## Background
Contractors and farmers mow banks, verges and orchard rows where a driver would risk a rollover or flying stones. They need a radio-controlled tracked diesel flail mulcher whose operator stands clear. The client is a specialist maker selling through dealers, who also do the servicing. It is a middle-priced machine.

The maker is a sheet-steel and welding shop. It won't pay for press tools or moulds at this volume, and two people with a hoist do final assembly.

## Goals
- Mulch a strip 800 mm wide, at any height from 20 to 200 mm, set by one person with the engine stopped.
- Drive from 0 to 5 km/h both ways, climb 15 degrees, and stay put on that slope when power fails.
- Obey the operator from up to 100 m, and stop if the radio link is lost.
- Carry an emergency stop to ISO 13850 that works without software.
- Keep its 24 V supply charged during level work, and accept the dealers' 10 A charger.
- Let a dealer change blades, belts and batteries with hand tools.

## Constraints
- 300 machines a year.
- Engine: the air-cooled 12 hp diesel that the dealers already stock. It runs at 3,600 rpm, gives 23 N m rated and 27 N m peak, and has a 25 mm keyed shaft and four M10 feet on a 270 x 110 mm pattern.
- At most 1,700 mm long, 1,100 mm wide and 1,000 mm high, to pass garden gates and fit the dealers' trailer.
- 338 kg, which is what that trailer and its ramps leave for the machine.
- Standing stems push back on the front with up to 500 N at mid-width and half a metre above ground. They must not reach the engine.
- Outdoor work in rain, dust and wet cuttings, with stones thrown inside the cutting head.

# The design

**What the slope and the strip ask**

I expect the finished machine to weigh about 366 kg, so I size the drives for that and not for the 338 kg I'm allowed. On 15 degrees, with a rolling resistance of 0.1, the tracks must push 366 × 9.81 × (0.259 + 0.097) = 1,280 N. The track's cords run at 95.5 mm radius on the sprocket, so each side needs 61 N m. Ten teeth at 60 mm pitch move the machine 0.6 m a turn, and 5 km/h is 140 rpm.

The choice is between hydraulic motors and electric ones. Hydraulics need a pump on the engine, a cooler, and hoses to both sides. Two bought 24 V gear motors need only leads. Each gives 70 N m rated at 140 rpm and 140 N m peak, and has a spring brake for the power-failure case. I take those.

At 140 N m the 25 mm drive axle, counted as 21 mm where the 4 mm keyseat cuts it, sees 16 × 140,000 / (π × 21³) = 77 MPa in torsion. The track's pull, at worst about 2,900 N if both its strands are tight, acts 54 mm from the outer bearing's middle and adds 2,900 × 54 / 1,534 mm³ = 102 MPa in bending. At the outer keyseat's end, 37 mm from the track's middle, bending is 2,900 × 37 / 909 mm³ = 118 MPa, and with the torsion √(118² + 3 × 77²) = 178 MPa. Normalised C45 yields at about 305 MPa, so it bears the peak; fatigue at the keyseat is still to be worked out. The axle runs on two 6205 bearings in a housing outside the tub wall, so the gearbox doesn't carry the track.

**Lifting the head without changing a belt**

The blade tips must rise 180 mm. One way is to swing the head about the last shaft above it, 336 mm from the rotor. That keeps the belt length, but the head would tilt through about 51 degrees and its hood would open toward the front. Hinging the head off a belt's own shafts changes that belt's length.

So engine, cross shaft and head sit on one cradle of two 50 x 50 x 3 mm tubes. It rocks on a pivot under the engine, 690 mm behind the rotor, and 15 degrees covers 20 to 200 mm. The price is that the engine leans with it, and that its leads and control cables need slack loops.

The head is set with the engine stopped, so a hand-cranked scissor jack will do, and I save an actuator and its wiring. It pushes the cradle's tail down 250 mm behind the pivot. I estimate the head's moment at 500 N m, which is 2,000 N on a one-tonne jack. About 17 turns cover the range. The screw holds itself at rest but could creep under vibration, so a snap hook locks its eye. At the lowest cut the skids just reach the ground.

**Getting 23 N m round the hood**

The engine's shaft ends 157 mm right of centre. A single belt from there to the rotor would run through the hood and the flails. A first set of three belts therefore drives a cross shaft above the hood's rear, and a second set drops to the rotor outside the right cheek. Pulleys of 112 and 135 mm pitch diameter give 2,987 rpm, then the second stage is 1:1. With the tips at 150 mm radius that is 47 m/s. Peak torque at the rotor is 27 × 135/112, about 32.5 N m. Belt slip is the overload protection.

A 125 mm roller pressed into the first belts is the clutch. A spring in its cable pulls with 250 N and follows belt wear. The hand lever also works a switch, so the starter turns only with the clutch out.

Fixed knives would pass every stone's blow to the shaft, so the blades are hinged. Fifteen pairs of 6 mm hardened 42CrMo4 blades hang on an 88.9 x 4 mm tube in three stars of five, which balances them. The pairs stand 53.5 mm apart and the outermost tips add 51 mm, so they sweep 14 × 53.5 + 51 = 800 mm. A head 800 mm wide inside would leave room for only 779 mm, so it is 821 mm wide. One blade of about 0.15 kg, at 0.1 m, pulls with 0.15 × 0.1 × 313² = 1,470 N. Both edges are ground, so a worn blade can be turned round.

**Tracks that come off with a spanner**

The tracks are bought, 150 mm wide. Three cast rollers a side carry the machine without suspension; at 5 km/h I accept the jolts. The idler is a single disc that runs between the track's guide horns. Slid back 34 mm, it enters the front roller's groove and frees the track. A fork and an M12 screw set its tension, and an M20 axle bolt clamps it.

That clamp matters. In reverse at peak torque the idler is pushed back with 2 × 140/0.0955 = 2,930 N. If the bolt were loose, this would bend the fork's lug past yield, so a tightening torque must be worked out for it.

**Power, leads and the stop**

Two 12 V 45 Ah batteries at the rear help to balance the head. On the level the tracks need 359 N × 1.4 m/s; at 28 V and 80% efficiency that is about 22 A from a 70 A alternator. A full-speed 15 degree climb takes about 90 A at 24 V, and the batteries supply the difference.

The emergency stop's contacts lie in the supply of the drive contactor, the engine's stop solenoid and the start relay. The radio receiver has a fail-safe. A fan blows over the motor drivers. Leads to the engine leave the box through one grommet and loop across to the cradle.

**What 300 a year allows**

Most of the structure is S235 sheet, laser-cut, folded and welded, from 1.5 mm guards to 10 mm engine bearers. That needs no press tools. It asks for open corners, simple bends and room for powder coat: the battery shelf is 1 mm shorter than its box, and the flail lugs stand 0.4 mm wider than their bush. Wheels and pulleys are sand-cast iron, turned only where they run or seat; they need patterns, but no permanent moulds. Shafts are turned from bar. The sprockets are laser-cut C45, hardened to 42 HRC.

Tub and cradle are built up separately. The rotor goes up into slots in the head's cheeks, and wear plates close them. Engine, belts and guards follow on the bench. Then the cradle slides into the tub from the front, and eight screws from below hold its pivot feet. For service, six screws open the hood above most of the blades, and four thumb screws free the tool tray over the batteries.

**Against the brief**

The model doesn't yet have the changes that this list requires before release: it still has no rotor brake, and the heavier batteries, plate and pulleys, and the 10 A charging fuse.

- Strip of 800 mm: met, the blades sweep 800 mm. The tracks are 916 mm over all, so each rolls down about 58 mm of uncut growth, and passes must overlap.
- Height 20 to 200 mm, set by hand: met, 20 and 200 mm at the tips.
- Speed: 5.0 km/h both ways at the motors' rated 140 rpm, with nothing left for track slip; to be measured.
- Climb: met for torque, 61 N m against 70 N m rated; grip on wet grass is to be tested. Pushing stems uphill with 500 N takes 85 N m, so that and steeper banks use peak torque, for a short time only. With the head fully raised the engine then leans back 25 degrees, so its lubrication is to be tested.
- Holding on the slope: brakes fitted, to be tested.
- 100 m control and stop on lost link: the receiver is rated for 500 m; both to be tested.
- Emergency stop: missed. It works without software, but the rotor has no brake and coasts. Before release it needs a brake that the stop sets without software, and that a dealer can free by hand to reach the blades; its torque is to be worked out, and conformity to ISO 13850 is to be tested.
- Charging: met on the level, 22 A of 70 A, or 54 A while stems push back with 500 N. The socket is rated 10 A, but so is its fuse, which would carry that for hours; a larger fuse, with socket and lead to suit, must be chosen.
- Service with hand tools, and final assembly by two people with a hoist: to be tried on the first machine.
- Engine interface: met, with M10 holes at 270 x 110 mm and a 25 mm keyed pulley.
- Size: met. Length is 1,545 mm with the head at its lowest, width 1,013 mm over the belt guard, and height 873 mm.
- Mass: missed. I estimate 366 kg, 8% over; to be weighed. These 28 kg, and what the brake adds, must come out before release: about 13 kg, half the batteries' weight, with lithium ones, which cost more, balance the head less and must suit the starter, the alternator and the dealers' charger, and the rest with thinner plate in tub and track beams and lighter pulleys, whose strength is to be worked out.
- Front push of 500 N: a 25 x 2 mm tube hoop stands over the head. Treated as simply supported, its top bar sees 500 × 867/4 / 770 = 141 MPa. At mid lift the stems meet a 22 x 2 mm rail instead, which sees 500 × 867/4 / 577 = 188 MPa. S235 bears both, the rail with little to spare. With the head fully raised they meet the 3 mm hood itself, whose strength there isn't shown and must be calculated. The sockets' welds are to be proof-loaded, and whether stems stay off the engine is to be tested.
- Rain, dust and stones: to be tested.
- Production cost: not costed; a middle price needs suppliers' quotes first.

design.py (build123d, millimetres) builds the pieces and their assembly, and ends with product, the parts list, where each made piece names the folder of its shop programs. Its other words: bodies: what moves as one, the first standing still; joins: how the copies of a body hold; joints: a tree, each at 0 in the pose drawn; stops: copies that meet at the end of a range; loops: pins that close a linkage; couples: gears, screws, belts and cables; followers: pushed along until they touch; springs: their two ends; cables: drawn only; order: each copy with the way it comes from, and how far; show: about six seconds of the product at work; yearly: how many are made in a year; spec: the ratings, loads, sizes and flows of such a product; drives: what moves each axis; tools: tool points with their payload. Part 1 of 6:

FILE: design.py
"""Radio-controlled tracked flail mulcher. The head points to -x, the machine's left side is -y."""
import math
from functools import cache

from build123d import *


SIDES = (-1, 1)  # left, right
UP, DOWN, FRONT, REAR, LEFT, RIGHT = (0, 0, 1), (0, 0, -1), (-1, 0, 0), (1, 0, 0), (0, -1, 0), (0, 1, 0)
CLEAR = {4: 4.5, 6: 6.6, 8: 9, 10: 11, 12: 13, 16: 16.5, 20: 20.5}  # holes for bolts
HEXAGON = {6: (10, 4, 5.2, 2), 8: (13, 5.3, 6.8, 2.4), 10: (16, 6.4, 8.4, 3), 12: (18, 7.5, 10.8, 3.6), 16: (24, 10, 14.8, 4.8), 20: (30, 12.5, 18, 6)}  # across flats, head, nut, nylon collar
FLANGE_BOLT = {6: (10, 6.6, 14.2, 1.1), 8: (13, 8.1, 18, 1.2), 10: (15, 9.2, 22.3, 1.5)}  # DIN 6921: across flats, head, flange, its edge
CLINCH = {4: (5.4, 7.9, 2), 6: (8.7, 11, 4)}  # self-clinching nuts: hole, body, its height
STUD_D, STUD_L = 6, 20  # self-clinching studs
RIVET_NUT_HOLE, RIVET_NUT_HEAD, RIVET_NUT_L, RIVET_NUT_THREAD = 9, (9.9, 0.6), 14.5, 6.5  # M6, reduced head
WASHER = {10: (10.5, 20, 2), 12: (13, 24, 2.5)}  # ISO 7089
HUB_WASHER, JOCKEY_WASHER = (17, 40, 6), (13, 30, 6)  # DIN 7349
SPRING_WASHER = (10.2, 18.1, 2.2)  # DIN 127 B M10
BEARING = {6204: (20, 28.6, 47, 14), 6205: (25, 33.6, 52, 15)}  # bore, inner ring, outside, width
BEARING_SHOULDER = {6204: 40, 6205: 45}  # the bore between two outer rings
CHAMFER = 0.8  # lead-in on bores and shaft ends
PRESS = 0.01  # interference of ball bearings (seats k5 and N7)
KEY_W, KEY_H, KEY_L, KEY_CHAMFER, KEY_SINK, KEY_TOP = 8, 7, 22, 0.3, 4, 15.8  # DIN 6885 A on a 25 mm shaft
END_D, SLIP = 25, 0.03  # every keyed shaft end; the clearance that comes off a shaft

# Tub
WALL_T, PAN_T, THIN_T, BULKHEAD_T = 4, 3, 1.5, 5
TUB_Y, TUB_FRONT, TUB_REAR = 278, -574, 400
TUB_IN = TUB_Y - WALL_T
FLOOR_Z, FLOOR_FRONT, NOSE_Z = 176, -370, 155
FLOOR_TOP = FLOOR_Z + PAN_T
WING_X, WING_Y = (-300, 315), 350  # the floor runs out over the track beams
NOSE_HOLES = [(-560, z) for z in (185, 240, 295, 350)]
DECK_Z, FENDER_Y, FENDER_NOSE, FENDER_R = 411, 374, -475, 50
FENDER_SLOTS, FENDER_SLOT_Y = (190, 257), 327
BOX_FRONT, BOX_TOP = 162, 508
CROSS_X, CROSS_TUBE = (-150, 130), (60, 40, 3)
GUSSET_X, GUSSET_W, GUSSET_H, GUSSET_T = (-275, -10, 140), 64, 68, 5
LUG_Y, LUG_X, LUG_Z, LUG_T = (-178, -126, 126, 178), (300, 392), 136, 6
BELLY_W, BELLY_X, BELLY_Z = 200, (230, 390), 146
VENT_AT, FAN_W, FAN_H, FAN_PITCH = (289, 455), 60, 38, 50
PANEL_Z, SOCKET_X, GAUGE_X, STOP_X, KEYSWITCH_X = 472, 222, 268, 313, 358
SOCKET_D, SOCKET_PITCH, GAUGE_D, BUTTON_HOLE = 24, 38, 28, 22.4
GROMMET_D = 40
DRAIN_D, DRAINS = 10, [(x, s * 250) for x in (185, 380) for s in SIDES]  # in the corners of the box's floor
HARNESS_AT = (228, 250)  # y, z in the bulkhead
BREATHER_AT = (-145, 470)
OUTLET_AT, OUTLET_SLOT, OUTLET_SLOTS = (-200, 235), (60, 8), 6  # the fan's air passes the drivers, then the motors, and leaves here
PLATE_AT, PLATE, PLATE_PITCH = (210, 412), (120, 70, 1), (110, 60)  # the rating plate: y, z on the rear wall

# Cage
CAGE_D, CAGE_WALL, CAGE_R = 32, 2, 75
CAGE_X, CAGE_Y, CAGE_Z, CAGE_KNEE = -194, 356, 857, 550
CAGE_FOOT, CAGE_TOP, CAGE_RAIL, CAGE_RAIL_D = 264, 226, 128, 30  # half spans

# Running gear
TRACK_Y, TRACK_W, TRACK_LINKS = 383, 150, 36  # rubber track 150 x 60
TREAD_H, CARCASS_T, HORN_H, HORN_Y, BAR_H = 15, 13, 25, (6.5, 14), 17
GROUND_RUN = TREAD_H + CARCASS_T
ROLLER_D, ROLLER_W, ROLLER_SPAN, ROLLER_X = 130, 68, 62, (-257, 0, 257)
IDLER_X = -418
IDLER_D, IDLER_W, IDLER_SPAN = 154, 11, 53  # it runs on the drive bars, between the horns, and slides back into the front roller's groove
ROLLER_Z, IDLER_Z = GROUND_RUN + ROLLER_D / 2, GROUND_RUN + BAR_H + IDLER_D / 2
WHEEL_GROOVE, WHEEL_HUB, WHEEL_RIM, WHEEL_WEB = 32, 68, 10, 6
AXLE_D = 20
AXLE_SPACER, SPACER_SPIGOT, SPACER_LEAD, SPACER_TUBE = 18.6, 21, 2, (32, 3)  # a wheel goes between its cheeks with 0.8 to spare
BEAM_T, BEAM_W, BEAM_X, BEAM_Z, BEAM_HEEL = 4, 108, (-479, 326), 64, 272
BEAM_SLOT_END, BEAM_GAP, IDLER_GAP_X, SPROCKET_GAP_X, WINDOW_X = -378, 62, -322, 165, (-190, -104)
FORK_W, FORK_X, FORK_TOP = 99, (-444, -316, -128), 171.5
TENSION_Z, TENSION_X, FORK_LUG_X, TENSION_T, TENSION_W = 203, -86, -150, 8, 30
SPROCKET_AT, SPROCKET_D, SPROCKET_T, TEETH = (288, 272), 178, 10, 10
GULLET_R, GULLET_AT, SPROCKET_PCD, HUB_SPIGOT = 21, 91, 66, 40
HUB_Y, HUB_D, HUB_FLANGE_D, HUB_FLANGE_T, HUB_NOSE, HUB_FACE = 337, 44, 88, 12, 40, 30
HOUSING_L, HOUSING_D, HOUSING_FLANGE, HOUSING_T, HOUSING_LIP, MOTOR_PCD = 64, 68, 122, 10, 44, 98
DRIVE_Y, DRIVE_COLLAR_D, DRIVE_THREAD, DRIVE_KEY_L = (232, 415), 32, 16, 32
MOTOR_D, MOTOR_END = 104, 14
PIN_Y, PIN_D = 409.5, 4

# Batteries, electrics and tool tray
SHELF_Z, SHELF_Y, SHELF_DROP, SHELF_SCREW_Z, SHELF_EAR = 331, 170, 44, 302, 60
SHELF_SCREWS = ((BOX_FRONT, -1, 120, BULKHEAD_T), (TUB_REAR, 1, 20, PAN_T))  # wall, its way out, half spacing, its thickness
SHELF_ROOM = 1  # for the shelf to go down between the welded and coated walls; it lies against the bulkhead, and its screws draw the rear wall on to it
SHELF_X = (BOX_FRONT + BULKHEAD_T, TUB_REAR - PAN_T - SHELF_ROOM)
BATTERY, BATTERY_X, BATTERY_Y = (197, 165, 170), 281, 82.5  # 12 V 45 Ah
STRAP_T, STRAP_W, STRAP_STUD_Y, BATTERY_STOP = 3, 30, 188, (280, 15)
PAD_T, PAD_ROOM, PAD_L = 3, 2, 300  # the strap squeezes its foam by a third
TAB_Y, TAB_Z, TAB_W, TAB_T, TAB_ROOM, THUMB_SCREW_L = 218, 497, 24, 5, 0.3, 12  # four thumb screws hold the tray; it carries no wires, and lifts off
GEAR_Y, GEAR_REAR, GEAR_TOP, GEAR_FLANGE, GEAR_FOOT = 208, 396, 476, 30, 50  # a plate each side of the batteries carries the electrics
GEAR_SCREWS = [(s * 192, z) for s in SIDES for z in (380, 460)]  # y, z in the bulkhead
DRIVER, DRIVER_X, DRIVER_Z, DRIVER_PITCH = (100, 76, 32), (211, 358), 403, 110  # in the fan's air
CONTACTOR_AT, RECEIVER_AT, SMALL_PITCH = (284, 375), (215, 452), 64  # x, z
STARTER_FUSE_AT, FUSE_AT, FUSE_BOX_AT, FUSE_TAB = (214, 187), (358, 225), (358, 256), 76  # x, y on the right plate's two tabs, under the tray
FUSE_SKIRT = (40, 22, 16)  # the fuse box's wires come up through it
CASE, CASE_AT, CASE_WALL, CASE_BOSS = (144, 100, 37), (282, 383), 3, 7  # the board's sealed case
CASE_COVER_PITCH, CASE_FIXING_PITCH, GLAND_D, GLAND_THREAD, GLAND_H, GLAND_L, GLAND_BORE = (132, 88), (130, 56), 20, 8, 25, 22, 14
BOARD, BOARD_PITCH, BOARD_T = (120, 90), (110, 80), 1.6
BOARD_R, BOARD_SCREW_HOLE = 3, 3.2
BOARD_PLUGS = {"supply": (-40, 36), "coil": (-24, 36), "fuel": (-10, 36), "start": (2, 36), "fan": (14, 36), "receiver": (36, 36), "right driver": (52, 12),
               "left driver": (36, -36), "clutch": (14, -36), "gauge": (-4, -36), "key": (-22, -36), "stop": (-40, -36)}
ANTENNA, ANTENNA_AT, ANTENNA_HOLE = (50, 20, 6), (-40, 495), 6  # y, z on the bulkhead
FLOOR_CLIP_AT, CRADLE_CLIP_Y = (-60, 239), 66  # the screws of the alternator lead's clips
LID_Z, LID_RIDGE, LID_EAVE, LID_SKIRT = 585, 279, 556, 15
HINGE_Z, HINGE_Y, HINGE_L, HINGE_LEAF, HINGE_OUT, LID_OPEN = 562, 185, 56, 17, 2.5, 100
HINGE_RIVETS = (38, 11.5)  # spacing along the pin, distance from it
LATCH_Y, LATCH_Z, LID_SEAM = 196, 528.3, 537
HANDLE_D, HANDLE_W, HANDLE_H, HANDLE_R, HANDLE_AT = 8, 96, 30, 10, 100
RIVET_HOLE = 2.7

# Cradle: engine, cross shaft and head rock together on one pivot
PIVOT_AT, LIFT_RANGE = (-150, 273), (-5.2, 9.8)  # cutting height 20 to 200
RAIL, RAIL_Y, RAIL_REAR = (50, 50, 3), 110, 140
RAIL_TOP = PIVOT_AT[1] + RAIL[1] / 2
BOSS_D, BOSS_L, PIVOT_D, BOSS_HOLE = 35, 60, 12, 35.25
BUSH = (20, 26, 20, 32, 3, 0.6)  # bore, outside, length, flange, its thickness, chamfers; sold oversize for an H7 seat
PIVOT_LUG_T, PIVOT_GAP, PIVOT_LUG_W = 8, 68, 130
PIVOT_SLEEVE_L, PIVOT_SLEEVE_BORE = 67.6, 12.5  # the bolt clamps it between the lugs, and the bushes turn on it
PIVOT_PLAY = 0.1  # of the sleeve in bushes whose seat has shrunk in welding
PIVOT_FOOT, PIVOT_FOOT_PITCH = (140, 100, 10), (110, 36)  # it comes with the cradle, and is bolted down from under the floor
BEARER_T, BEARER_W, BEARER_Y = 10, 50, 206
BED_Z = RAIL_TOP + BEARER_T
TAIL_X, TAIL_T = (60, 148), 8
JACK_X, JACK_Y, JACK_TOP, JACK_STUD_Y, BRACKET_T, BRACKET_W, BRACKET_X = 100, -40, 470, 45, 8, 130, 68
JACK_ARM, JACK_PINS, JACK_BASE_H, JACK_FOOT_H, JACK_PITCH = 140, 12, 20, 26, 2
JACK_SCREW_D, JACK_SCREW_L, JACK_PIN_D, JACK_PAD_R = 12, 305, 8, 40
JACK_BACK = (9.5, 12)  # the two faces of an arm's back, from the line of its pins
RING_D, RING_WIRE, RING_HOLE, RING_AT, RING_LEAN = 25, 2.6, 7, 107, 40  # a split ring hangs in the back of the right upper arm
SNAP_L, SNAP_WIRE, SNAP_THROAT, SNAP_T = 60, 3, 10, 5  # its snap hook, clipped into the screw's eye, keeps the screw from turning
SNAP_EYE, SNAP_EYE_X, SNAP_OPENING, SNAP_GATE_L = (12, 2.4), 2.6, 13, 19
SNAP_ON_RING, SNAP_DROP, SNAP_SWING = 30, 4, 60  # degrees: the hook's place on the ring, its slope to the arm, its swing out of the eye

# Engine and belts
CRANK_AT, CRANK_H = (-198, 448), 140
ENGINE_FEET, ENGINE_FOOT_T = [(x, y) for x in (-135, 135) for y in (-80, 30)], 15
CROSS_AT, ROTOR_AT = (-633, 497), (-840, 232)
BELT_PITCH_W, BELT_H, BELT_TOP, GROOVE_PITCH, GROOVE_H, GROOVE_ANGLE = 14, 11, 4.2, 19, 15, 34  # B section; ISO 4183 grooves, for pulleys up to 190
BELT_W = BELT_PITCH_W + 2 * BELT_TOP * math.tan(math.radians(GROOVE_ANGLE / 2))
PULLEY_PD, PULLEY_W, PULLEY_HUB, PULLEY_DISH, PULLEY_RECESS = 135, 63, (18, 48), 100, 44
ENGINE_PD, ENGINE_PULLEY_W, ENGINE_HUB, ENGINE_DISH = 112, 101, (30, 80), 76
BELT_Y, OUTER_BELT_Y, CHARGE_BELT_Y = 147, 491.5, 90
SHAFT_D, SHAFT_END_L, END_WASHER = 30, 29, (10.5, 35, 3)
FLANGE_UNIT_BOLTS, SHAFT_HOLE = 83, 46  # UCF206
POST_T, POST_W, POST_Y = 8, 110, (214, 410.5)  # outer faces of the two cross shaft posts
SHAFT_TUBE, SHAFT_TUBE_Y = (50, 3), 268
CLUTCH_ROLLER_D, JOCKEY_D = 125, 100  # as large as the guards leave room for
JOCKEY_W, JOCKEY_SPAN, JOCKEY_RIM, JOCKEY_WEB, JOCKEY_HUB, JOCKEY_SPACER = 66, 38, 6, 8, 60, (28, 3.5)
JOCKEY_STUB_D, JOCKEY_STUB_BORE, TENSIONER_FOOT = 30, 12.5, (50, 6)  # the rollers' stub axles
CLUTCH_PIVOT, CLUTCH_Y, CLUTCH_T, CLUTCH_BUSH = (-328, 345), 198, 8, (18, 12.2)
CLUTCH_ARM, CLUTCH_EYE_ARM, CLUTCH_EYE_D, CLUTCH_SWING = (116, 142), (60, 53), 5.2, 23  # length and angle to the roller and to the spring's eye
CLUTCH_SPRING = (22, 3, 102, 74)  # outside, wire, fitted, free: it pulls with 250 N, which keeps the belts tight as they wear
CABLE_TURN, CABLE_STOP_RUN, CABLE_END, CABLE_TRAVEL = -25, 149, (5, 72), 52  # from the eye along the cable; its end rod
TENSIONER_AT, TENSIONER_SLOT = (-689, 354), (-22, 28)  # its travel: tighter for a worn belt, back to lay a new one on
TENSIONER_LUG, TENSIONER_LUG_T, TENSIONER_SCREW_L, TENSIONER_Y = 64, 10, 80, 434.5
ALT_AT, ALT_D, ALT_PD, ALT_PIVOT, ALT_EAR, ALT_FOOT_Y = (-510, 380), 124, 90, (-450, 328), (-520, 456), (-14, 30)
ALT_BEARER_X, ALT_STRAP_Y, ALT_STRAP_T = (-495, -425), 34, 5
ALT_ROOM = 0.4  # for the foot to go in between its welded and coated lugs; the right one lines up the belt, and the bolt draws the left one on
ALT_EARTH = (62, -108, -35)  # the end of the case's earth stud, from the shaft

# Guards
GUARD_T = 1.5
INNER_Y, INNER_R, INNER_FRONT_R, INNER_FACE_X = (78, 214), 72, 98, -372
INNER_SCREWS = [(-285, 352), (-248, 352)]
OUTER_Y, OUTER_R, OUTER_TAIL = (417.5, 530.5), 85, 42
ALT_GUARD_Y, ALT_GUARD_R, ALT_GUARD_SCREWS, ALT_GUARD_TAB = (-RAIL_Y - RAIL[0] / 2 - RIVET_NUT_HEAD[1], 14), 78, (-612, (-115, -8)), (-550, 273)
FOOT_T, FOOT_W, FOOT_L, FOOT_H, FOOT_HOLE = 3, 24, 40, 30, 19

# Head
HEAD_Y, CHEEK_T, HOOD_T, HOOD_R = 410.5, 6, 3, 5
CHEEK_Y = HEAD_Y + CHEEK_T
HOOD_TOP, HOOD_REAR, HEAD_BEAM_Z = 430, -642, 398
HOOD_LINE = [(-1048, 268), (-1048, 300), (-980, 385), (-908, HOOD_TOP), (-757, HOOD_TOP), (HOOD_REAR, HEAD_BEAM_Z), (HOOD_REAR, 185)]
CHEEK_LINE = [(-1079, 298), (-1079, 272), (-1066, 272), (-1015, 85, 240), (-788, 85, 100), (-638, 185, 8), (-638, 294), (-600, 294, 4), (-600, 328), (-588, 338),
              (-588, 401, 4), (-638, 401), (-700, 442, 30), (-905, 442, 150), (-1012, 374, 120), (-1054, 298)]
TOP_BEAM, LOW_BEAM, NOSE_BAR, NOSE_BAR_Z = (50, 50, 3), (40, 50, 2), (30, 20, 2), 286
ROTOR_SLOT, WEAR_T, WEAR_D, WEAR_HOLE = 48, 3, 236, 38
ACCESS_D = 26  # the end flails' bolts are drawn out through it, under the bearing
COVER_X, COVER, COVER_TRAY, COVER_SCREWS, HATCH = -836, (136, 644, 3), (104, 606, 16), (120, 620), (88, 590)
SKID_T, SKID_W, SKID_R, SKID_HEEL_R = 5, 82, 250, 80
SKID_LINE = [(-1089, 299), (-1048, 68, SKID_R), (-768, 68, SKID_HEEL_R), (-673, 123)]
SKID_LUG_W, SKID_LUG_H, SKID_LUG_ANGLES, SKID_TAIL_LUG = 36, 45, (210, 240), 62
PUSH_D, PUSH_WALL, PUSH_R, PUSH_FOOT, PUSH_LEAN, PUSH_H = 25, 2, 50, (-930, 296), 30, 336
PUSH_RAILS, PUSH_RAIL_D = (132, 236), 22
SOCKET_TUBE, SOCKET_FROM, SOCKET_L, SOCKET_SCREWS, SOCKET_HOLE = (33.7, 4), 14, 80, (16, 64), 8.5
PUSH_SCREW_L, PUSH_SCREW_TIP = 45, -9.9  # the screws pass into the hoop and bear on its far wall
PUSH_Y = CHEEK_Y + SOCKET_TUBE[0] / 2

# Rotor
ROTOR_TUBE, ROTOR_Y, DISC_T, DISC_Y = (88.9, 4), 398.5, 8, (310.5, 386.5)
DISC_D, DISC_BORE, PLUG_WELD_D = 80.7, 35.05, 12  # each inner disc is plug-welded through three holes in the tube
WEIGHT_Y, WEIGHT_T, WEIGHT_R, WEIGHT_ARC = 348.5, 10, 54, 60
STUB_D, STUB_FROM, STUB_SHOULDER, STUB_LEFT_END = 35, 300.5, 418.6, 459.5
STUB_FLOAT = 3  # the right shoulder places the rotor; the left one stands back from its bearing
STATIONS, STATION_PITCH, STATION_START = 15, 53.5, -96
STAR, STATION_TURN, STAR_TURN = 5, -144, -120  # three stars of five: one flail strikes every 24 degrees, and forces and couples cancel
FLAIL_R, TIP_R, FLAIL_LUG_T, FLAIL_BUSH = 68, 150, 8, (18, 12.2, 13)
FLAIL_ROOM = 0.4  # for the bush to go in between its welded and coated lugs; the bolt draws them on to it
BLADE_T, BLADE_W, BLADE_KNEE, BLADE_BEND, BLADE_R, BLADE_LAND, BLADE_BEVEL = 6, 36, 50, 34, 14, 1, 30

# Hand controls
GATE_T, GATE_X, GATE_NOSE, GATE_Y, GATE_Z, GATE_SKIRT_Z = 3, (168, 312), 140, (298, 345), 510, 455
LEVER_AT, LEVER_Y = (228, 440), 330
LEVER_ON, LEVER_OFF, LEVER_ROCK, NOTCH_UNDERCUT = 40, -15, 10, 10  # degrees from upright, to the rear; inward, out of the notch
LEVER_ROD, LEVER_ROD_FROM, LEVER_ROD_L, LEVER_ROD_BEND = 10, 11.5, (100, 100), 12
LEVER_PIN, LEVER_SPRING_AT, LEVER_EYE, LEVER_EYE_D = 18, 38, 60, 3.5  # along the lever: the pin that it rocks on, its spring, the cable
LEVER_T, LEVER_W, LEVER_L, LEVER_ARM_Y = 6, 24, 46, 310
EAR_T, EAR_GAP, EAR_RUN, EAR_H = 4, 10.4, (11, 44), 28
LEVER_HUB, LEVER_SLEEVE = (20, 14, 40.5), (13.9, 10.2, 41.5)  # outside, bore, length
LEVER_SPRING = (10, 1.2, 15, 18.5)  # outside, wire, fitted, free
SPRING_PIN = (4, 18, 0.8, 0.75, 0.48)  # ISO 8752: diameter, length, wall, tapered ends, slot
INTERLOCK_AT, INTERLOCK_D, INTERLOCK_TRAVEL = (195, 315, 466), 10, 4  # the switch that the lever presses when the clutch is out
INTERLOCK_RELIEF = (9, 12)  # its tab is cut back for the clutch wire: how far, and from what height over the switch
CLUTCH_CABLE_AT = (329, 484)  # y, z in the gate's nose
ADJUSTER, ADJUSTER_OUT, THIN_NUT = (10, 50, 6.4, 16), (25, 7), 5  # Bowden adjuster: thread, its length, bore, head's length; how far each stands out of its wall
THROTTLE_AT, THROTTLE_PITCH, THROTTLE_BODY, THROTTLE_KNOB = (290, 460), 28, (44, 22), (48, 18)
THROTTLE_X, THROTTLE_Y, THROTTLE_H, THROTTLE_T = (254, 288), 385, 62, 2

# Toggle latch
TOGGLE_LATCH_L = 40  # length shut, from the lever's tail to the bail's end
TOGGLE_LATCH_W = 15  # width over the bail
TOGGLE_LATCH_T = 0.8  # sheet thickness
TOGGLE_LATCH_XB = 15  # bail's outer end, from the lever's pivot
TOGGLE_LATCH_BAIL_T = 1.8  # bail's section, across; the wire's diameter
TOGGLE_LATCH_BAIL_H = 1.8  # bail's section, upright; the same as BAIL_T for a wire
TOGGLE_LATCH_ZP = 5  # lever's pivot above the base's back
TOGGLE_LATCH_ZB = 3.6  # middle of the bail above the base's back
TOGGLE_LATCH_RP = 3.8  # lever's height above its pivot
TOGGLE_LATCH_E = 4  # bail's pivot behind the lever's pivot
TOGGLE_LATCH_PIN = 2  # rivet diameter
TOGGLE_LATCH_BL = 15  # base's tail, from the lever's pivot
TOGGLE_LATCH_HX = [-6.5, -12]  # screw holes, from the lever's pivot
TOGGLE_LATCH_HOLE = 2.7  # screw hole
TOGGLE_LATCH_LOCK = 0  # padlock hole in the base's tongue; 0 for none

# Its catch plate
TOGGLE_CATCH_PLATE_W = 15  # width
TOGGLE_CATCH_PLATE_T = 0.8  # sheet thickness
TOGGLE_CATCH_PLATE_LONG = 10.31  # length over all
TOGGLE_CATCH_PLATE_HOOK = 7.5  # hook's width; goes inside the bail
TOGGLE_CATCH_PLATE_ZB = 3.6  # middle of the bail above the back
TOGGLE_CATCH_PLATE_BAR = 1.8  # wire that the hook takes
TOGGLE_CATCH_PLATE_HX = 6  # screw holes behind the bearing line
TOGGLE_CATCH_PLATE_PITCH = 8.5  # between the two screw holes
TOGGLE_CATCH_PLATE_HOLE = 2.7  # screw hole

# Emergency stop
STOP_D = 22  # threaded body in the hole
STOP_COLLAR = 29.5  # collar diameter
STOP_COLLAR_H = 11  # collar height
STOP_HEAD = 30  # mushroom head diameter
STOP_HEAD_H = 19  # head height
STOP_RISE = 39  # head's top above the panel, without a key
STOP_TRAVEL = 5  # travel to the latch
STOP_KEY_D = 0  # lock barrel in the head, 0 for twist release
STOP_PANEL = WALL_T  # panel thickness that it is drawn for
STOP_MAX_PANEL = 5  # thickest panel
STOP_NUT = 29  # fixing ring diameter
STOP_NUT_H = 6  # fixing ring height
STOP_DEEP = 47  # depth behind the panel's front, without solder tabs
STOP_BLOCK_W = 10  # width of one contact block
STOP_BLOCK_L = 38  # length of the contact blocks
STOP_BLOCKS = 2  # contact blocks side by side
STOP_SCREW = 5.5  # head of a terminal screw, turned from behind (0: solder tabs)
STOP_TERM_W = 0  # solder tab's width (0: screw terminals)
STOP_TERM_T = 0  # solder tab's thickness
STOP_TERM_L = 0  # solder tab's length

# Key switch
SWITCH_BEZEL = 30  # bezel diameter
SWITCH_RIM = 9  # bezel height above the panel
SWITCH_FACE = 19  # diameter of the turning part in the bezel
SWITCH_TALL = 42  # highest point above the panel
SWITCH_DRAWN = 0
SWITCH_PANEL = WALL_T  # panel thickness that the nut is drawn for
SWITCH_BLOCKS = 2  # contact blocks, side by side
SWITCH_DEPTH = 45  # depth behind the panel's front, without wires

# Flanged bearing unit UCF206
UCF_A = 108  # side of the flange
UCF_W = 80  # hub diameter at the flange
UCF_E = 83  # bolt spacing
UCF_HOLE = 12  # bolt hole
UCF_G = 14  # flange thickness
UCF_HUB = 31  # height of the housing
UCF_I = 18  # height of the bearing's middle
UCF_BORE = 30  # shaft diameter
UCF_SEAT = 62  # ball seat of the insert
UCF_B = 38.1  # inner ring's length
UCF_SHORT = 15.9  # inner ring from the middle to its short end
UCF_BO = 19  # insert's outer ring width
UCF_RIM = 39.7  # inner ring's outside
UCF_GRUB = 6  # two grub screws, 120 degrees apart
UCF_KEY = 3  # hexagon key for them
UCF_GRUB_Z, UCF_GRUB_L, UCF_GRUB_TURNS = 35, 5, (-100, 20)

# P-clip
P_CLIP_D = 8  # diameter of the cable that it holds
P_CLIP_W = 15  # width of the steel band
P_CLIP_T = 1  # thickness of the band
P_CLIP_LINER = 1.8  # thickness of the rubber under the band
P_CLIP_BEND = 1.5  # inner radius of the upper leg's bend
P_CLIP_HOLE = 6.4  # screw hole
P_CLIP_HX = 14  # from the cable's axis to the screw
P_CLIP_END = 21.5  # from the cable's axis to the legs' end
P_CLIP_RUN = 5  # straight rubber on the lower leg
P_CLIP_ARC = 280  # how far the rubber goes round the loop
P_CLIP_WIDE = 17.4  # width over the rubber
P_CLIP_LEGS = 2.2  # both legs, under the screw

# Split pin
COTTER_D = 3.6  # diameter over both legs
COTTER_L = 32  # length from the eye's foot to the end of the short leg
COTTER_C = 7.1  # width of the eye
COTTER_B = 8  # height of the eye
COTTER_A = 4  # the long leg beyond the short one
COTTER_PIN = 24  # diameter of the pin or bolt that it goes through
COTTER_OPEN = 60  # angle by which each leg is bent


def polar(centre, radius, angle):
    return (centre[0] + radius * math.cos(math.radians(angle)), centre[1] + radius * math.sin(math.radians(angle)))


def heading(a, b):
    return math.degrees(math.atan2(b[1] - a[1], b[0] - a[0]))


def square_of(centre, pitch):
    return corners_of((pitch, pitch), centre)


def corners_of(pitch, centre=(0, 0)):
    return [(centre[0] + a * pitch[0] / 2, centre[1] + b * pitch[1] / 2) for a in SIDES for b in SIDES]


def outline(corners, plane=Plane.XY):
    """A face through corners (x, y) or (x, y, radius)."""
    if sum(a[0] * b[1] - a[1] * b[0] for a, b in zip(corners, corners[1:] + corners[:1])) < 0:
        corners = corners[::-1]
    stops = []
    for k, corner in enumerate(corners):
        a, b, c = (Vector(p[0], p[1]) for p in (corners[k - 1], corner, corners[(k + 1) % len(corners)]))
        if len(corner) == 2:
            stops.append((b, None, b))
            continue
        u, v = (a - b).normalized(), (c - b).normalized()
        half = math.radians(u.get_angle(v)) / 2
        run = corner[2] / math.tan(half)
        stops.append((b + u * run, b + (u + v).normalized() * (corner[2] / math.sin(half) - corner[2]), b + v * run))
    edges = []
    for (start, middle, end), (following, _, _) in zip(stops, stops[1:] + stops[:1]):
        if middle is not None:
            edges.append(Edge.make_three_point_arc(start, middle, end))
        if (following - end).length > 1e-6:
            edges.append(Edge.make_line(end, following))
    return Face(Wire(edges)).moved(plane.location)


def bent(line, t, r, plane=Plane.XY):
    """The section of a folded sheet: one face runs through the corners of line, the metal lies to its right; r is the inside radius."""
    near, far = [], []
    for k, p in enumerate(line):
        into = heading(line[k - 1], p) if k else heading(p, line[1])
        turn = (heading(p, line[k + 1]) - into + 180) % 360 - 180 if k < len(line) - 1 else 0
        q = polar(p, t / math.cos(math.radians(turn / 2)), into + turn / 2 - 90)
        inside = p[2] if len(p) > 2 else r
        near.append((p[0], p[1], inside + t * (turn < 0)) if abs(turn) > 0.01 else p[:2])
        far.append((*q, inside + t * (turn > 0)) if abs(turn) > 0.01 else q)
    return outline(near + far[::-1], plane)


def run_angle(a, b):
    """The direction of the straight run from wheel a to wheel b; a wheel is (x, y, radius), negative if it is wrapped clockwise."""
    return heading(a, b) + math.degrees(math.asin((a[2] - b[2]) / math.dist(a[:2], b[:2])))


def wrap(wheels, grow=0, closed=True):
    """The edges of a band laid round wheels, grow further out. An open band starts and ends at wheels of radius 0."""
    edges, count = [], len(wheels)
    for k in range(count if closed else count - 1):
        a, b, c = wheels[k], wheels[(k + 1) % count], wheels[(k + 2) % count]
        into = run_angle(a, b)
        edges.append(Edge.make_line(polar(a, a[2] + grow, into - 90), polar(b, b[2] + grow, into - 90)))
        if b[2]:
            turn = (run_angle(b, c) - into) % 360 - 360 * (b[2] < 0)
            edges.append(Edge.make_three_point_arc(*(polar(b, b[2] + grow, into - 90 + turn * f) for f in (0, 0.5, 1))))
    return edges


def band(wheels, t):
    """The section of a strip rolled round wheels, with its outer face on them."""
    outer, inner = wrap(wheels, 0, False), wrap(wheels, -t, False)
    return Face(Wire([*outer, Edge.make_line(outer[-1] @ 1, inner[-1] @ 1), *inner, Edge.make_line(inner[0] @ 0, outer[0] @ 0)]))


def drop(a, ra, b, rb):
    """A slot that tapers from radius ra at a to radius rb at b."""
    return Face(Wire(wrap([(*a, ra), (*b, rb)])))


def circles(d, points):
    return [Face(Wire.make_circle(d / 2, Plane((x, y, 0)))) for x, y in points]


def side(y, at=(0, 0), turn=0):
    """The place of a piece drawn as seen from the left: its z runs from y toward the left."""
    return Location((at[0], y, at[1]), (90, 0, turn))


def facing(point, z_dir, x_dir=None):
    return Location(Plane(point, z_dir=z_dir, x_dir=x_dir or (REAR if abs(z_dir[0]) < 1e-6 else RIGHT)))


def outward(s, at, y, turn=0):
    """The place of a round piece whose z points out from the middle on side s, with its x at the angle turn as seen from the left."""
    return facing(spot(at, s * y), (0, s, 0), way(turn))


def way(angle):
    """A direction in the side view."""
    return tuple(spot(polar((0, 0), 1, angle), 0))


def standing(point, normal, rise):
    """The place of a lug that stands on point with its y along rise."""
    return facing(point, normal, Vector(rise).cross(Vector(normal)))


def spot(at, y):
    return (at[0], y, at[1])


def slab(corners, y0, y1):
    """An outline as seen from the left, drawn out from y0 to y1."""
    return Solid.extrude(outline(corners, Plane.XZ.offset(-y0)), (0, y1 - y0, 0))


def rod(a, b, d):
    run = Vector(b) - Vector(a)
    return Solid.make_cylinder(d / 2, run.length, Plane(a, z_dir=run))


def block(x, y, z, r=0, along=Axis.Z):
    box = Solid.make_box(x[1] - x[0], y[1] - y[0], z[1] - z[0], Plane((x[0], y[0], z[0])))
    return box.fillet(r, box.edges().filter_by(along) if along else box.edges()) if r else box


def half_section(corners):
    return outline(corners, Plane.XZ)


def round_tube(d, wall, length):
    with BuildPart() as tube:
        with BuildSketch():
            Circle(d / 2)
            Circle(d / 2 - wall, mode=Mode.SUBTRACT)
        extrude(amount=length)
    return tube.part


def box_tube(section, length):
    w, h, wall = section
    with BuildPart() as tube:
        with BuildSketch():
            RectangleRounded(w, h, 2 * wall)
            RectangleRounded(w - 2 * wall, h - 2 * wall, wall, mode=Mode.SUBTRACT)
        extrude(amount=length / 2, both=True)
    return tube.part


def bent_tube(corners, d, wall, r):
    with BuildPart() as tube:
        with BuildLine():
            path = FilletPolyline(*corners, radius=r)
        with BuildSketch(Plane(corners[0], z_dir=Vector(corners[1]) - Vector(corners[0]))):
            Circle(d / 2)
            if wall:
                Circle(d / 2 - wall, mode=Mode.SUBTRACT)
        sweep(path=path)
    return tube.part


def cope_depth(d, mate):
    """How far short of its mate's axis a coped tube is sawn."""
    return math.sqrt((mate / 2) ** 2 - (d / 2 - 1) ** 2)


def coped_tube(d, wall, half, mate):
    """A rail along x between two upright tubes."""
    with BuildPart() as tube:
        with BuildSketch(Plane.YZ):
            Circle(d / 2)
            Circle(d / 2 - wall, mode=Mode.SUBTRACT)
        extrude(amount=half - cope_depth(d, mate), both=True)
        with GridLocations(2 * half, 0, 2, 1):
            Cylinder(mate / 2, 2 * d, mode=Mode.SUBTRACT)
    return tube.part


def key_floor(z=0):
    return facing((END_D / 2 - KEY_SINK, 0, z), REAR, UP)


def keyseat(z, length=KEY_L):
    """The room for a key, centred at z on the +x side of a shaft end."""
    with BuildPart() as seat:
        with BuildSketch(key_floor(z)):
            SlotOverall(length, KEY_W)
        extrude(amount=KEY_H)
    return seat.part


def keyway(z0, z1):
    return block((0, KEY_TOP), (-KEY_W / 2, KEY_W / 2), (z0, z1))


# Places that follow from the sizes
END_R, JOURNAL_R = (END_D - SLIP) / 2, (SHAFT_D - SLIP) / 2
TRACK_WHEELS = [(IDLER_X, IDLER_Z, IDLER_D / 2 + BAR_H), (ROLLER_X[-1], ROLLER_Z, ROLLER_D / 2), (*SPROCKET_AT, SPROCKET_D / 2)]
CRANK_TURN = heading(CROSS_AT, CRANK_AT)
DROP_TURN = heading(ROTOR_AT, CROSS_AT)
TENSIONER_TURN = DROP_TURN - 90
CLUTCH_AT, CLUTCH_EYE = polar(CLUTCH_PIVOT, *CLUTCH_ARM), polar(CLUTCH_PIVOT, *CLUTCH_EYE_ARM)
CABLE_END_AT, CABLE_STOP_AT = (polar(CLUTCH_EYE, run, CABLE_TURN) for run in (CLUTCH_SPRING[2], CABLE_STOP_RUN))
ENGINE_BELT = [(*CRANK_AT, ENGINE_PD / 2), (*CROSS_AT, PULLEY_PD / 2), (*CLUTCH_AT, -CLUTCH_ROLLER_D / 2 - BELT_TOP)]
ROTOR_BELT = [(*CROSS_AT, PULLEY_PD / 2), (*ROTOR_AT, PULLEY_PD / 2), (*TENSIONER_AT, -JOCKEY_D / 2 - BELT_TOP)]
CHARGE_BELT = [(*CRANK_AT, ENGINE_PD / 2), (*ALT_AT, ALT_PD / 2)]
INNER_TOP_RUN = run_angle((*CRANK_AT, INNER_R), (*CROSS_AT, INNER_FRONT_R))
GUARD_FEET = [  # where each foot stands on the outer guard's band, the way out from it, the face that it is screwed to
    (polar(polar(CROSS_AT, OUTER_R, DROP_TURN - 90), -16, DROP_TURN), DROP_TURN - 90, POST_Y[1]),
    (polar(polar(ROTOR_AT, OUTER_R, DROP_TURN - 90), 26, DROP_TURN), DROP_TURN - 90, CHEEK_Y),
    (polar(polar(ROTOR_AT, OUTER_R, DROP_TURN + 90), 90, DROP_TURN), DROP_TURN + 90, CHEEK_Y),
    (polar(polar(CRANK_AT, INNER_R, INNER_TOP_RUN - 90), 16, INNER_TOP_RUN), INNER_TOP_RUN - 90, INNER_Y[0]),  # the inner guard's stay, on the engine
]
FOOT_SCREWS = [polar(at, FOOT_HOLE, out) for at, out, _ in GUARD_FEET]
SKID_TAIL_TURN = heading(*SKID_LINE[2:])
SKID_CENTRE = (SKID_LINE[1][0] + SKID_R * math.tan(math.radians(-heading(*SKID_LINE[:2]) / 2)), SKID_LINE[1][1] + SKID_R)
SKID_BOLTS = [(polar(SKID_CENTRE, math.sqrt(SKID_R ** 2 - (SKID_LUG_W / 2) ** 2) - SKID_LUG_H, a), a + 90) for a in SKID_LUG_ANGLES]
SKID_BOLTS.append((polar(polar(SKID_LINE[2], SKID_TAIL_LUG, SKID_TAIL_TURN), SKID_LUG_H, SKID_TAIL_TURN + 90), SKID_TAIL_TURN))
LID_SLOPE = heading((LID_RIDGE, LID_Z), (TUB_REAR, LID_EAVE))
HANDLE_FOOT = polar((LID_RIDGE, LID_Z), HANDLE_AT, LID_SLOPE)
LID_NORMAL = (math.sin(math.radians(-LID_SLOPE)), 0, math.cos(math.radians(LID_SLOPE)))
HINGE_HOLES = [(s * HINGE_Y + a * HINGE_RIVETS[0] / 2) for s in SIDES for a in SIDES]
LATCH_HOLES = [(s * LATCH_Y, LATCH_Z + x) for s in SIDES for x in TOGGLE_LATCH_HX]
CATCH_Z = LATCH_Z + TOGGLE_LATCH_XB - TOGGLE_LATCH_BAIL_T
CATCH_HOLES = [(s * LATCH_Y + a * TOGGLE_CATCH_PLATE_PITCH / 2, CATCH_Z + TOGGLE_CATCH_PLATE_HX) for s in SIDES for a in SIDES]
BOARD_HOLES, PLATE_RIVETS = corners_of(BOARD_PITCH), corners_of(PLATE_PITCH, PLATE_AT)
RIGHT_GEAR_HOLES = [(x, DRIVER_Z + a * DRIVER_PITCH / 2) for x in DRIVER_X for a in SIDES] + [(CONTACTOR_AT[0], CONTACTOR_AT[1] + a * SMALL_PITCH / 2) for a in SIDES]
RECEIVER_HOLES = [(RECEIVER_AT[0] + a * SMALL_PITCH / 2, RECEIVER_AT[1]) for a in SIDES]
FUSE_HOLES = [(x + a * SMALL_PITCH / 2, y) for x, y in (STARTER_FUSE_AT, FUSE_AT, FUSE_BOX_AT) for a in SIDES]
STRAP_STUDS = [(BATTERY_X, s * STRAP_STUD_Y) for s in SIDES]
TRAY_SCREWS = [(x, s * TAB_Y, out, t) for x, out, _, t in SHELF_SCREWS for s in SIDES]  # the wall's outer face, y, its way out, its thickness
ALT_GUARD_Z = HEAD_BEAM_Z + RIVET_NUT_HEAD[1]
COVER_HOLES = [(a * COVER_SCREWS[0] / 2, b * COVER_SCREWS[1] / 2) for a in SIDES for b in (-1, 0, 1)]
PIVOT_FOOT_HOLES = corners_of(PIVOT_FOOT_PITCH)
PIVOT_FOOT_BOLTS = [(PIVOT_AT[0] + x, s * RAIL_Y + y) for s in SIDES for x, y in PIVOT_FOOT_HOLES]
MOTOR_BOLTS = [polar(SPROCKET_AT, MOTOR_PCD / 2, 45 + 90 * k) for k in range(4)]
SPROCKET_Y = TRACK_Y - SPROCKET_T / 2
DRIVE_KEYS = (DRIVE_Y[0] + 21, SPROCKET_Y - 16)
CROSS_Y = (BELT_Y + PULLEY_W / 2 - PULLEY_HUB[0], OUTER_BELT_Y - PULLEY_W / 2 + PULLEY_HUB[0])  # the cross shaft's shoulders
ENGINE_PULLEY_Y = CHARGE_BELT_Y - PULLEY_W / 2 + GROOVE_PITCH
ENGINE_GROOVES = [y - ENGINE_PULLEY_Y for y in (CHARGE_BELT_Y, BELT_Y - GROOVE_PITCH, BELT_Y, BELT_Y + GROOVE_PITCH)]
PULLEY_GROOVES = [PULLEY_W / 2 + k * GROOVE_PITCH for k in (-1, 0, 1)]
FLAILS = [((k - (STATIONS - 1) / 2) * STATION_PITCH, STATION_START + k % STAR * STATION_TURN + k // STAR * STAR_TURN, -1 if k < STATIONS / 2 else 1) for k in range(STATIONS)]  # y, angle, the bolt head's side
LEVER_TURN = 90 - LEVER_ON
THROTTLE_STUDS = [(THROTTLE_AT[0], THROTTLE_AT[1] + s * THROTTLE_PITCH / 2) for s in SIDES]
ACCESS_AT = polar(ROTOR_AT, FLAIL_R, -90)
JACK_PIN_Z = (JACK_TOP - JACK_BASE_H, RAIL_TOP + TAIL_T + JACK_FOOT_H)
JACK_ANGLE = math.degrees(math.asin((JACK_PIN_Z[0] - JACK_PIN_Z[1]) / 2 / JACK_ARM))
JACK_ELBOW = (JACK_PINS + JACK_ARM * math.cos(math.radians(JACK_ANGLE)), sum(JACK_PIN_Z) / 2)


# ---- Tub ----
def tub_side():
    with BuildSketch() as plate:
        add(outline([(TUB_FRONT, NOSE_Z, 5), (FLOOR_FRONT, NOSE_Z, 5), (FLOOR_FRONT, FLOOR_TOP), (TUB_REAR, FLOOR_TOP), (TUB_REAR, BOX_TOP),
                     (BOX_FRONT, BOX_TOP), (BOX_FRONT, DECK_Z), (TUB_FRONT, DECK_Z)]))
        add(circles(HOUSING_LIP, [SPROCKET_AT]), mode=Mode.SUBTRACT)
        add(circles(CLEAR[10], MOTOR_BOLTS), mode=Mode.SUBTRACT)
        add(circles(CLEAR[6], NOSE_HOLES), mode=Mode.SUBTRACT)
    return plate.sketch

def make_left_tub_side():
    with BuildPart() as plate:
        with BuildSketch():
            add(tub_side())
            add(circles(SOCKET_D + 0.4, [(SOCKET_X, PANEL_Z)]), mode=Mode.SUBTRACT)
            add(circles(4, [(SOCKET_X + a * SOCKET_PITCH / 2, PANEL_Z) for a in SIDES]), mode=Mode.SUBTRACT)  # M4
            add(circles(GAUGE_D + 0.4, [(GAUGE_X, PANEL_Z)]), mode=Mode.SUBTRACT)
            add(circles(BUTTON_HOLE, [(STOP_X, PANEL_Z), (KEYSWITCH_X, PANEL_Z)]), mode=Mode.SUBTRACT)  # 22 mm panel holes, IEC 60947-5-1
            with Locations((KEYSWITCH_X, PANEL_Z + BUTTON_HOLE / 2)):
                Rectangle(4, 4, mode=Mode.SUBTRACT)  # notch for the key switch's lug
        extrude(amount=WALL_T)
    return plate.part


def make_right_tub_side():
    with BuildPart() as plate:
        with BuildSketch():
            add(tub_side())
            for radius, span in ((9, 56), (17, 88), (25, 98)):  # the fan's grille
                for k in range(3):
                    SlotArc(Edge.make_three_point_arc(*(polar(VENT_AT, radius, 90 + 120 * k + f * span / 2) for f in (-1, 0, 1))), 4, mode=Mode.SUBTRACT)
            add(circles(CLEAR[4], square_of(VENT_AT, FAN_PITCH)), mode=Mode.SUBTRACT)
        extrude(amount=WALL_T)
    return plate.part


def make_fender():
    with BuildPart() as fender:
        with BuildSketch():
            add(outline([(TUB_FRONT, TUB_Y), (TUB_REAR, TUB_Y), (TUB_REAR, FENDER_Y, FENDER_R), (FENDER_NOSE, FENDER_Y, 10)]))
            with Locations(*[(x, FENDER_SLOT_Y) for x in FENDER_SLOTS]):
                SlotOverall(16, CLEAR[8], rotation=90, mode=Mode.SUBTRACT)
        extrude(amount=WALL_T)
    return fender.part


def make_tub_pan():
    """Floor and rear wall in one."""
    with BuildPart() as pan:
        extrude(bent([(TUB_REAR, BOX_TOP), (TUB_REAR, FLOOR_Z), (FLOOR_FRONT, FLOOR_Z)], PAN_T, PAN_T, Plane.XZ), amount=TUB_IN, both=True)
        with BuildSketch(Plane.XY.offset(FLOOR_Z)):
            add(outline([(FLOOR_FRONT, TUB_IN), (TUB_REAR - 16, TUB_IN), (TUB_REAR - 16, TUB_Y + 6), (WING_X[1], TUB_Y + 6), (WING_X[1], WING_Y, 6),
                         (WING_X[0], WING_Y, 6), (WING_X[0], TUB_Y + 6), (FLOOR_FRONT, TUB_Y + 6)]))
            mirror(about=Plane.XZ)
        extrude(amount=PAN_T)
        with BuildSketch(Plane.YZ.offset(TUB_REAR)):
            with Locations(*[(s * y, z) for y, z in ((SHELF_SCREWS[1][2], SHELF_SCREW_Z), (TAB_Y, TAB_Z)) for s in SIDES]):
                Circle(CLEAR[6] / 2)
            with Locations(*PLATE_RIVETS):
                Circle(RIVET_HOLE / 2)
        extrude(amount=-PAN_T, mode=Mode.SUBTRACT)
        for d, points in ((STUD_D, [FLOOR_CLIP_AT]), (CLEAR[10], PIVOT_FOOT_BOLTS), (DRAIN_D, DRAINS)):
            with Locations(*[(*at, FLOOR_TOP) for at in points]):
                Hole(d / 2, PAN_T)
    return pan.part


def make_bulkhead():
    with BuildPart() as wall:
        with BuildSketch():
            add(outline([(-TUB_IN, FLOOR_TOP), (TUB_IN, FLOOR_TOP), (TUB_IN, BOX_TOP), (-TUB_IN, BOX_TOP)]))
            add(circles(CLEAR[6], [(s * y, z) for y, z in ((SHELF_SCREWS[0][2], SHELF_SCREW_Z), (TAB_Y, TAB_Z)) for s in SIDES] + GEAR_SCREWS), mode=Mode.SUBTRACT)
            add(circles(GROMMET_D, [HARNESS_AT]) + circles(ANTENNA_HOLE, [ANTENNA_AT]), mode=Mode.SUBTRACT)
            with Locations(OUTLET_AT), GridLocations(2 * OUTLET_SLOT[1], 0, OUTLET_SLOTS, 1):
                SlotOverall(*OUTLET_SLOT, rotation=90, mode=Mode.SUBTRACT)
            with Locations(BREATHER_AT):  # it airs the batteries
                with GridLocations(10, 10, 8, 5):
                    Circle(2.5, mode=Mode.SUBTRACT)
        extrude(amount=BULKHEAD_T)
    return wall.part


def make_cross_tube():
    return box_tube(CROSS_TUBE, 2 * TRACK_Y - BEAM_W)


def make_gusset():
    with BuildPart() as gusset:
        with BuildSketch():
            add(outline([(6, 0), (GUSSET_W, 0), (GUSSET_W, 8), (14, GUSSET_H, 6), (0, GUSSET_H), (0, 6)]))
            add(circles(12, [(17, 38)]), mode=Mode.SUBTRACT)
        extrude(amount=GUSSET_T)
    return gusset.part


def make_rear_lug():
    with BuildPart() as lug:
        with BuildSketch():
            add(outline([(LUG_X[0], FLOOR_Z), (LUG_X[0] + 45, LUG_Z, 15), (LUG_X[1], LUG_Z, 15), (LUG_X[1], FLOOR_Z)]))
            add(circles(CLEAR[12], [(LUG_X[1] - 22, LUG_Z + 19)]), mode=Mode.SUBTRACT)
        extrude(amount=LUG_T)
    return lug.part


def make_belly_plate():
    with BuildPart() as plate:
        extrude(bent([(BELLY_X[1], FLOOR_Z), (BELLY_X[1], BELLY_Z), (BELLY_X[0], BELLY_Z), (BELLY_X[0], FLOOR_Z)], PAN_T, PAN_T, Plane.XZ), amount=BELLY_W / 2, both=True)
    return plate.part


def make_pivot_foot():
    with BuildPart() as foot:
        with BuildSketch():
            RectangleRounded(*PIVOT_FOOT[:2], 8)
            add(circles(10, PIVOT_FOOT_HOLES), mode=Mode.SUBTRACT)  # M10
        extrude(amount=PIVOT_FOOT[2])
    return foot.part


def make_pivot_lug():
    with BuildPart() as lug:
        with BuildSketch():
            foot = FLOOR_TOP + PIVOT_FOOT[2] - PIVOT_AT[1]
            add(outline([(-PIVOT_LUG_W / 2, foot), (PIVOT_LUG_W / 2, foot), (PIVOT_LUG_W / 2, foot + 10), (14, 22, 20), (-14, 22, 20), (-PIVOT_LUG_W / 2, foot + 10)]))
            add(circles(CLEAR[PIVOT_D], [(0, 0)]), mode=Mode.SUBTRACT)
        extrude(amount=PIVOT_LUG_T)
    return lug.part


def make_jack_bracket():
    """Its leg is welded down both edges to the bulkhead, and at its foot to the floor"""
    with BuildPart() as bracket:
        top = JACK_TOP + BRACKET_T
        extrude(bent([(BRACKET_X, top), (BOX_FRONT, top), (BOX_FRONT, FLOOR_TOP)], BRACKET_T, 15, Plane.XZ), amount=BRACKET_W / 2, both=True)
        with Locations(*[(JACK_X, s * JACK_STUD_Y, top) for s in SIDES]):
            Hole(CLEAR[8] / 2, BRACKET_T)
    return bracket.part


CAGE_LINE = [(-CAGE_FOOT, 0, DECK_Z), (-CAGE_FOOT, 0, CAGE_KNEE), (-CAGE_TOP, 0, CAGE_Z), (CAGE_TOP, 0, CAGE_Z), (CAGE_FOOT, 0, CAGE_KNEE), (CAGE_FOOT, 0, DECK_Z)]


def make_cage_hoop():
    return bent_tube(CAGE_LINE, CAGE_D, CAGE_WALL, CAGE_R)


def make_cage_rail():
    return coped_tube(CAGE_RAIL_D, CAGE_WALL, CAGE_Y, CAGE_D)


# ---- Running gear ----
def make_track_beam():
    half = BEAM_W / 2
    with BuildPart() as beam:
        extrude(bent([(-half, BEAM_Z), (-half, FLOOR_Z), (half, FLOOR_Z), (half, BEAM_Z)], BEAM_T, BEAM_T, Plane.YZ.offset(BEAM_X[0])), amount=BEAM_X[1] - BEAM_X[0])
        add(slab([(BEAM_X[0], BEAM_Z, 14), (BEAM_HEEL, BEAM_Z, 10), (BEAM_X[1], FLOOR_Z - 16), (BEAM_X[1], FLOOR_Z + 1), (BEAM_X[0], FLOOR_Z + 1)], -half, half), mode=Mode.INTERSECT)
        with BuildSketch(Plane.XZ):
            with Locations(*[(x, ROLLER_Z) for x in ROLLER_X]):
                Circle(CLEAR[AXLE_D] / 2)
            SlotCenterPoint((BEAM_X[0], IDLER_Z), (BEAM_SLOT_END, IDLER_Z), CLEAR[AXLE_D])  # the idler's travel
        extrude(amount=half, both=True, mode=Mode.SUBTRACT)
        for x, w in (((BEAM_X[0] - 10, IDLER_GAP_X), BEAM_GAP), ((SPROCKET_GAP_X, BEAM_X[1] + 10), BEAM_GAP), (WINDOW_X, TENSION_W + 4)):
            add(block(x, (-w / 2, w / 2), (FLOOR_Z - BEAM_T, FLOOR_Z), 4), mode=Mode.SUBTRACT)
    return beam.part


def make_idler_fork():
    half, (nose, crotch, tail) = FORK_W / 2, FORK_X
    with BuildPart() as fork:
        extrude(bent([(-half, 100), (-half, FORK_TOP), (half, FORK_TOP), (half, 100)], BEAM_T, BEAM_T, Plane.YZ.offset(nose)), amount=tail - nose)
        add(slab([(nose, 100, 14), (crotch - 60, 100, 20), (crotch - 20, 122, 20), (tail, 122), (tail, FORK_TOP + 1), (crotch, FORK_TOP + 1), (crotch, 144, 5), (nose, 144, 14)], -half, half), mode=Mode.INTERSECT)
        add(rod((IDLER_X, -half, IDLER_Z), (IDLER_X, half, IDLER_Z), CLEAR[AXLE_D]), mode=Mode.SUBTRACT)
    return fork.part


def tension_lug(foot):
    with BuildPart() as lug:
        with BuildSketch():
            half = TENSION_W / 2
            add(outline([(-half, foot - TENSION_Z), (half, foot - TENSION_Z), (half, 17, 12), (-half, 17, 12)]))
            add(circles(CLEAR[12], [(0, 0)]), mode=Mode.SUBTRACT)
        extrude(amount=TENSION_T / 2, both=True)
    return lug.part


def make_beam_lug():
    return tension_lug(FLOOR_Z)


def make_fork_lug():
    return tension_lug(FORK_TOP)


def wheel_seat(size, span):
    _, _, seat, deep = BEARING[size]
    r = (seat - PRESS) / 2
    return [(r + CHAMFER, span / 2), (r, span / 2 - CHAMFER), (r, span / 2 - deep), (BEARING_SHOULDER[size] / 2, span / 2 - deep)]


def wheel_tread(d, width):
    return [(d / 2, width / 2 - 1.5), (d / 2 - 1.5, width / 2)]


def wheel(half):
    """half: one side of its section, from the tread to the bore."""
    with BuildPart() as body:
        revolve(half_section(half + [(r, -z, *blend) for r, z, *blend in half[::-1]]), Axis.Z)
    return body.part


# The faces that stay as cast, from the rim to the hub
ROLLER_DISH = [(ROLLER_D / 2 - WHEEL_RIM, ROLLER_W / 2), *((r, WHEEL_GROOVE / 2 + WHEEL_WEB, 3) for r in (ROLLER_D / 2 - WHEEL_RIM - 2, WHEEL_HUB / 2 + 2)), (WHEEL_HUB / 2, ROLLER_SPAN / 2)]
IDLER_DISH = [(WHEEL_HUB / 2 + 1, IDLER_W / 2, 5), (WHEEL_HUB / 2, IDLER_SPAN / 2)]


def make_roller():
    """Two rims that run on the track, either side of its guide horns."""
    groove = [(WHEEL_HUB / 2, WHEEL_GROOVE / 2, 3), (ROLLER_D / 2, WHEEL_GROOVE / 2)]
    return wheel(groove + wheel_tread(ROLLER_D, ROLLER_W) + ROLLER_DISH + wheel_seat(6205, ROLLER_SPAN))


def make_idler():
    return wheel(wheel_tread(IDLER_D, IDLER_W) + IDLER_DISH + wheel_seat(6205, IDLER_SPAN))


def spigot(d, length):
    """It rises from z = 0; from its tip back."""
    return [(d / 2 - CHAMFER, length), (d / 2, length - CHAMFER), (d / 2, 0)]


AXLE_SPACER_LINE = [*spigot(BEARING[6205][0] + PRESS, SPACER_SPIGOT), (SPACER_TUBE[0] / 2, 0)]


def make_axle_spacer():
    """Its spigot is pressed through a bearing, and carries the tube between the two."""
    r, bore = SPACER_TUBE[0] / 2, CLEAR[AXLE_D] / 2
    with BuildPart() as spacer:
        revolve(half_section([(bore, SPACER_SPIGOT), *AXLE_SPACER_LINE, (r, SPACER_LEAD - AXLE_SPACER), (r - SPACER_LEAD, -AXLE_SPACER), (bore, -AXLE_SPACER)]), Axis.Z)
    return spacer.part


def make_roller_spacer():
    return round_tube(*SPACER_TUBE, ROLLER_SPAN - 2 * BEARING[6205][3])


def make_idler_spacer():
    return round_tube(*SPACER_TUBE, IDLER_SPAN - 2 * BEARING[6205][3])
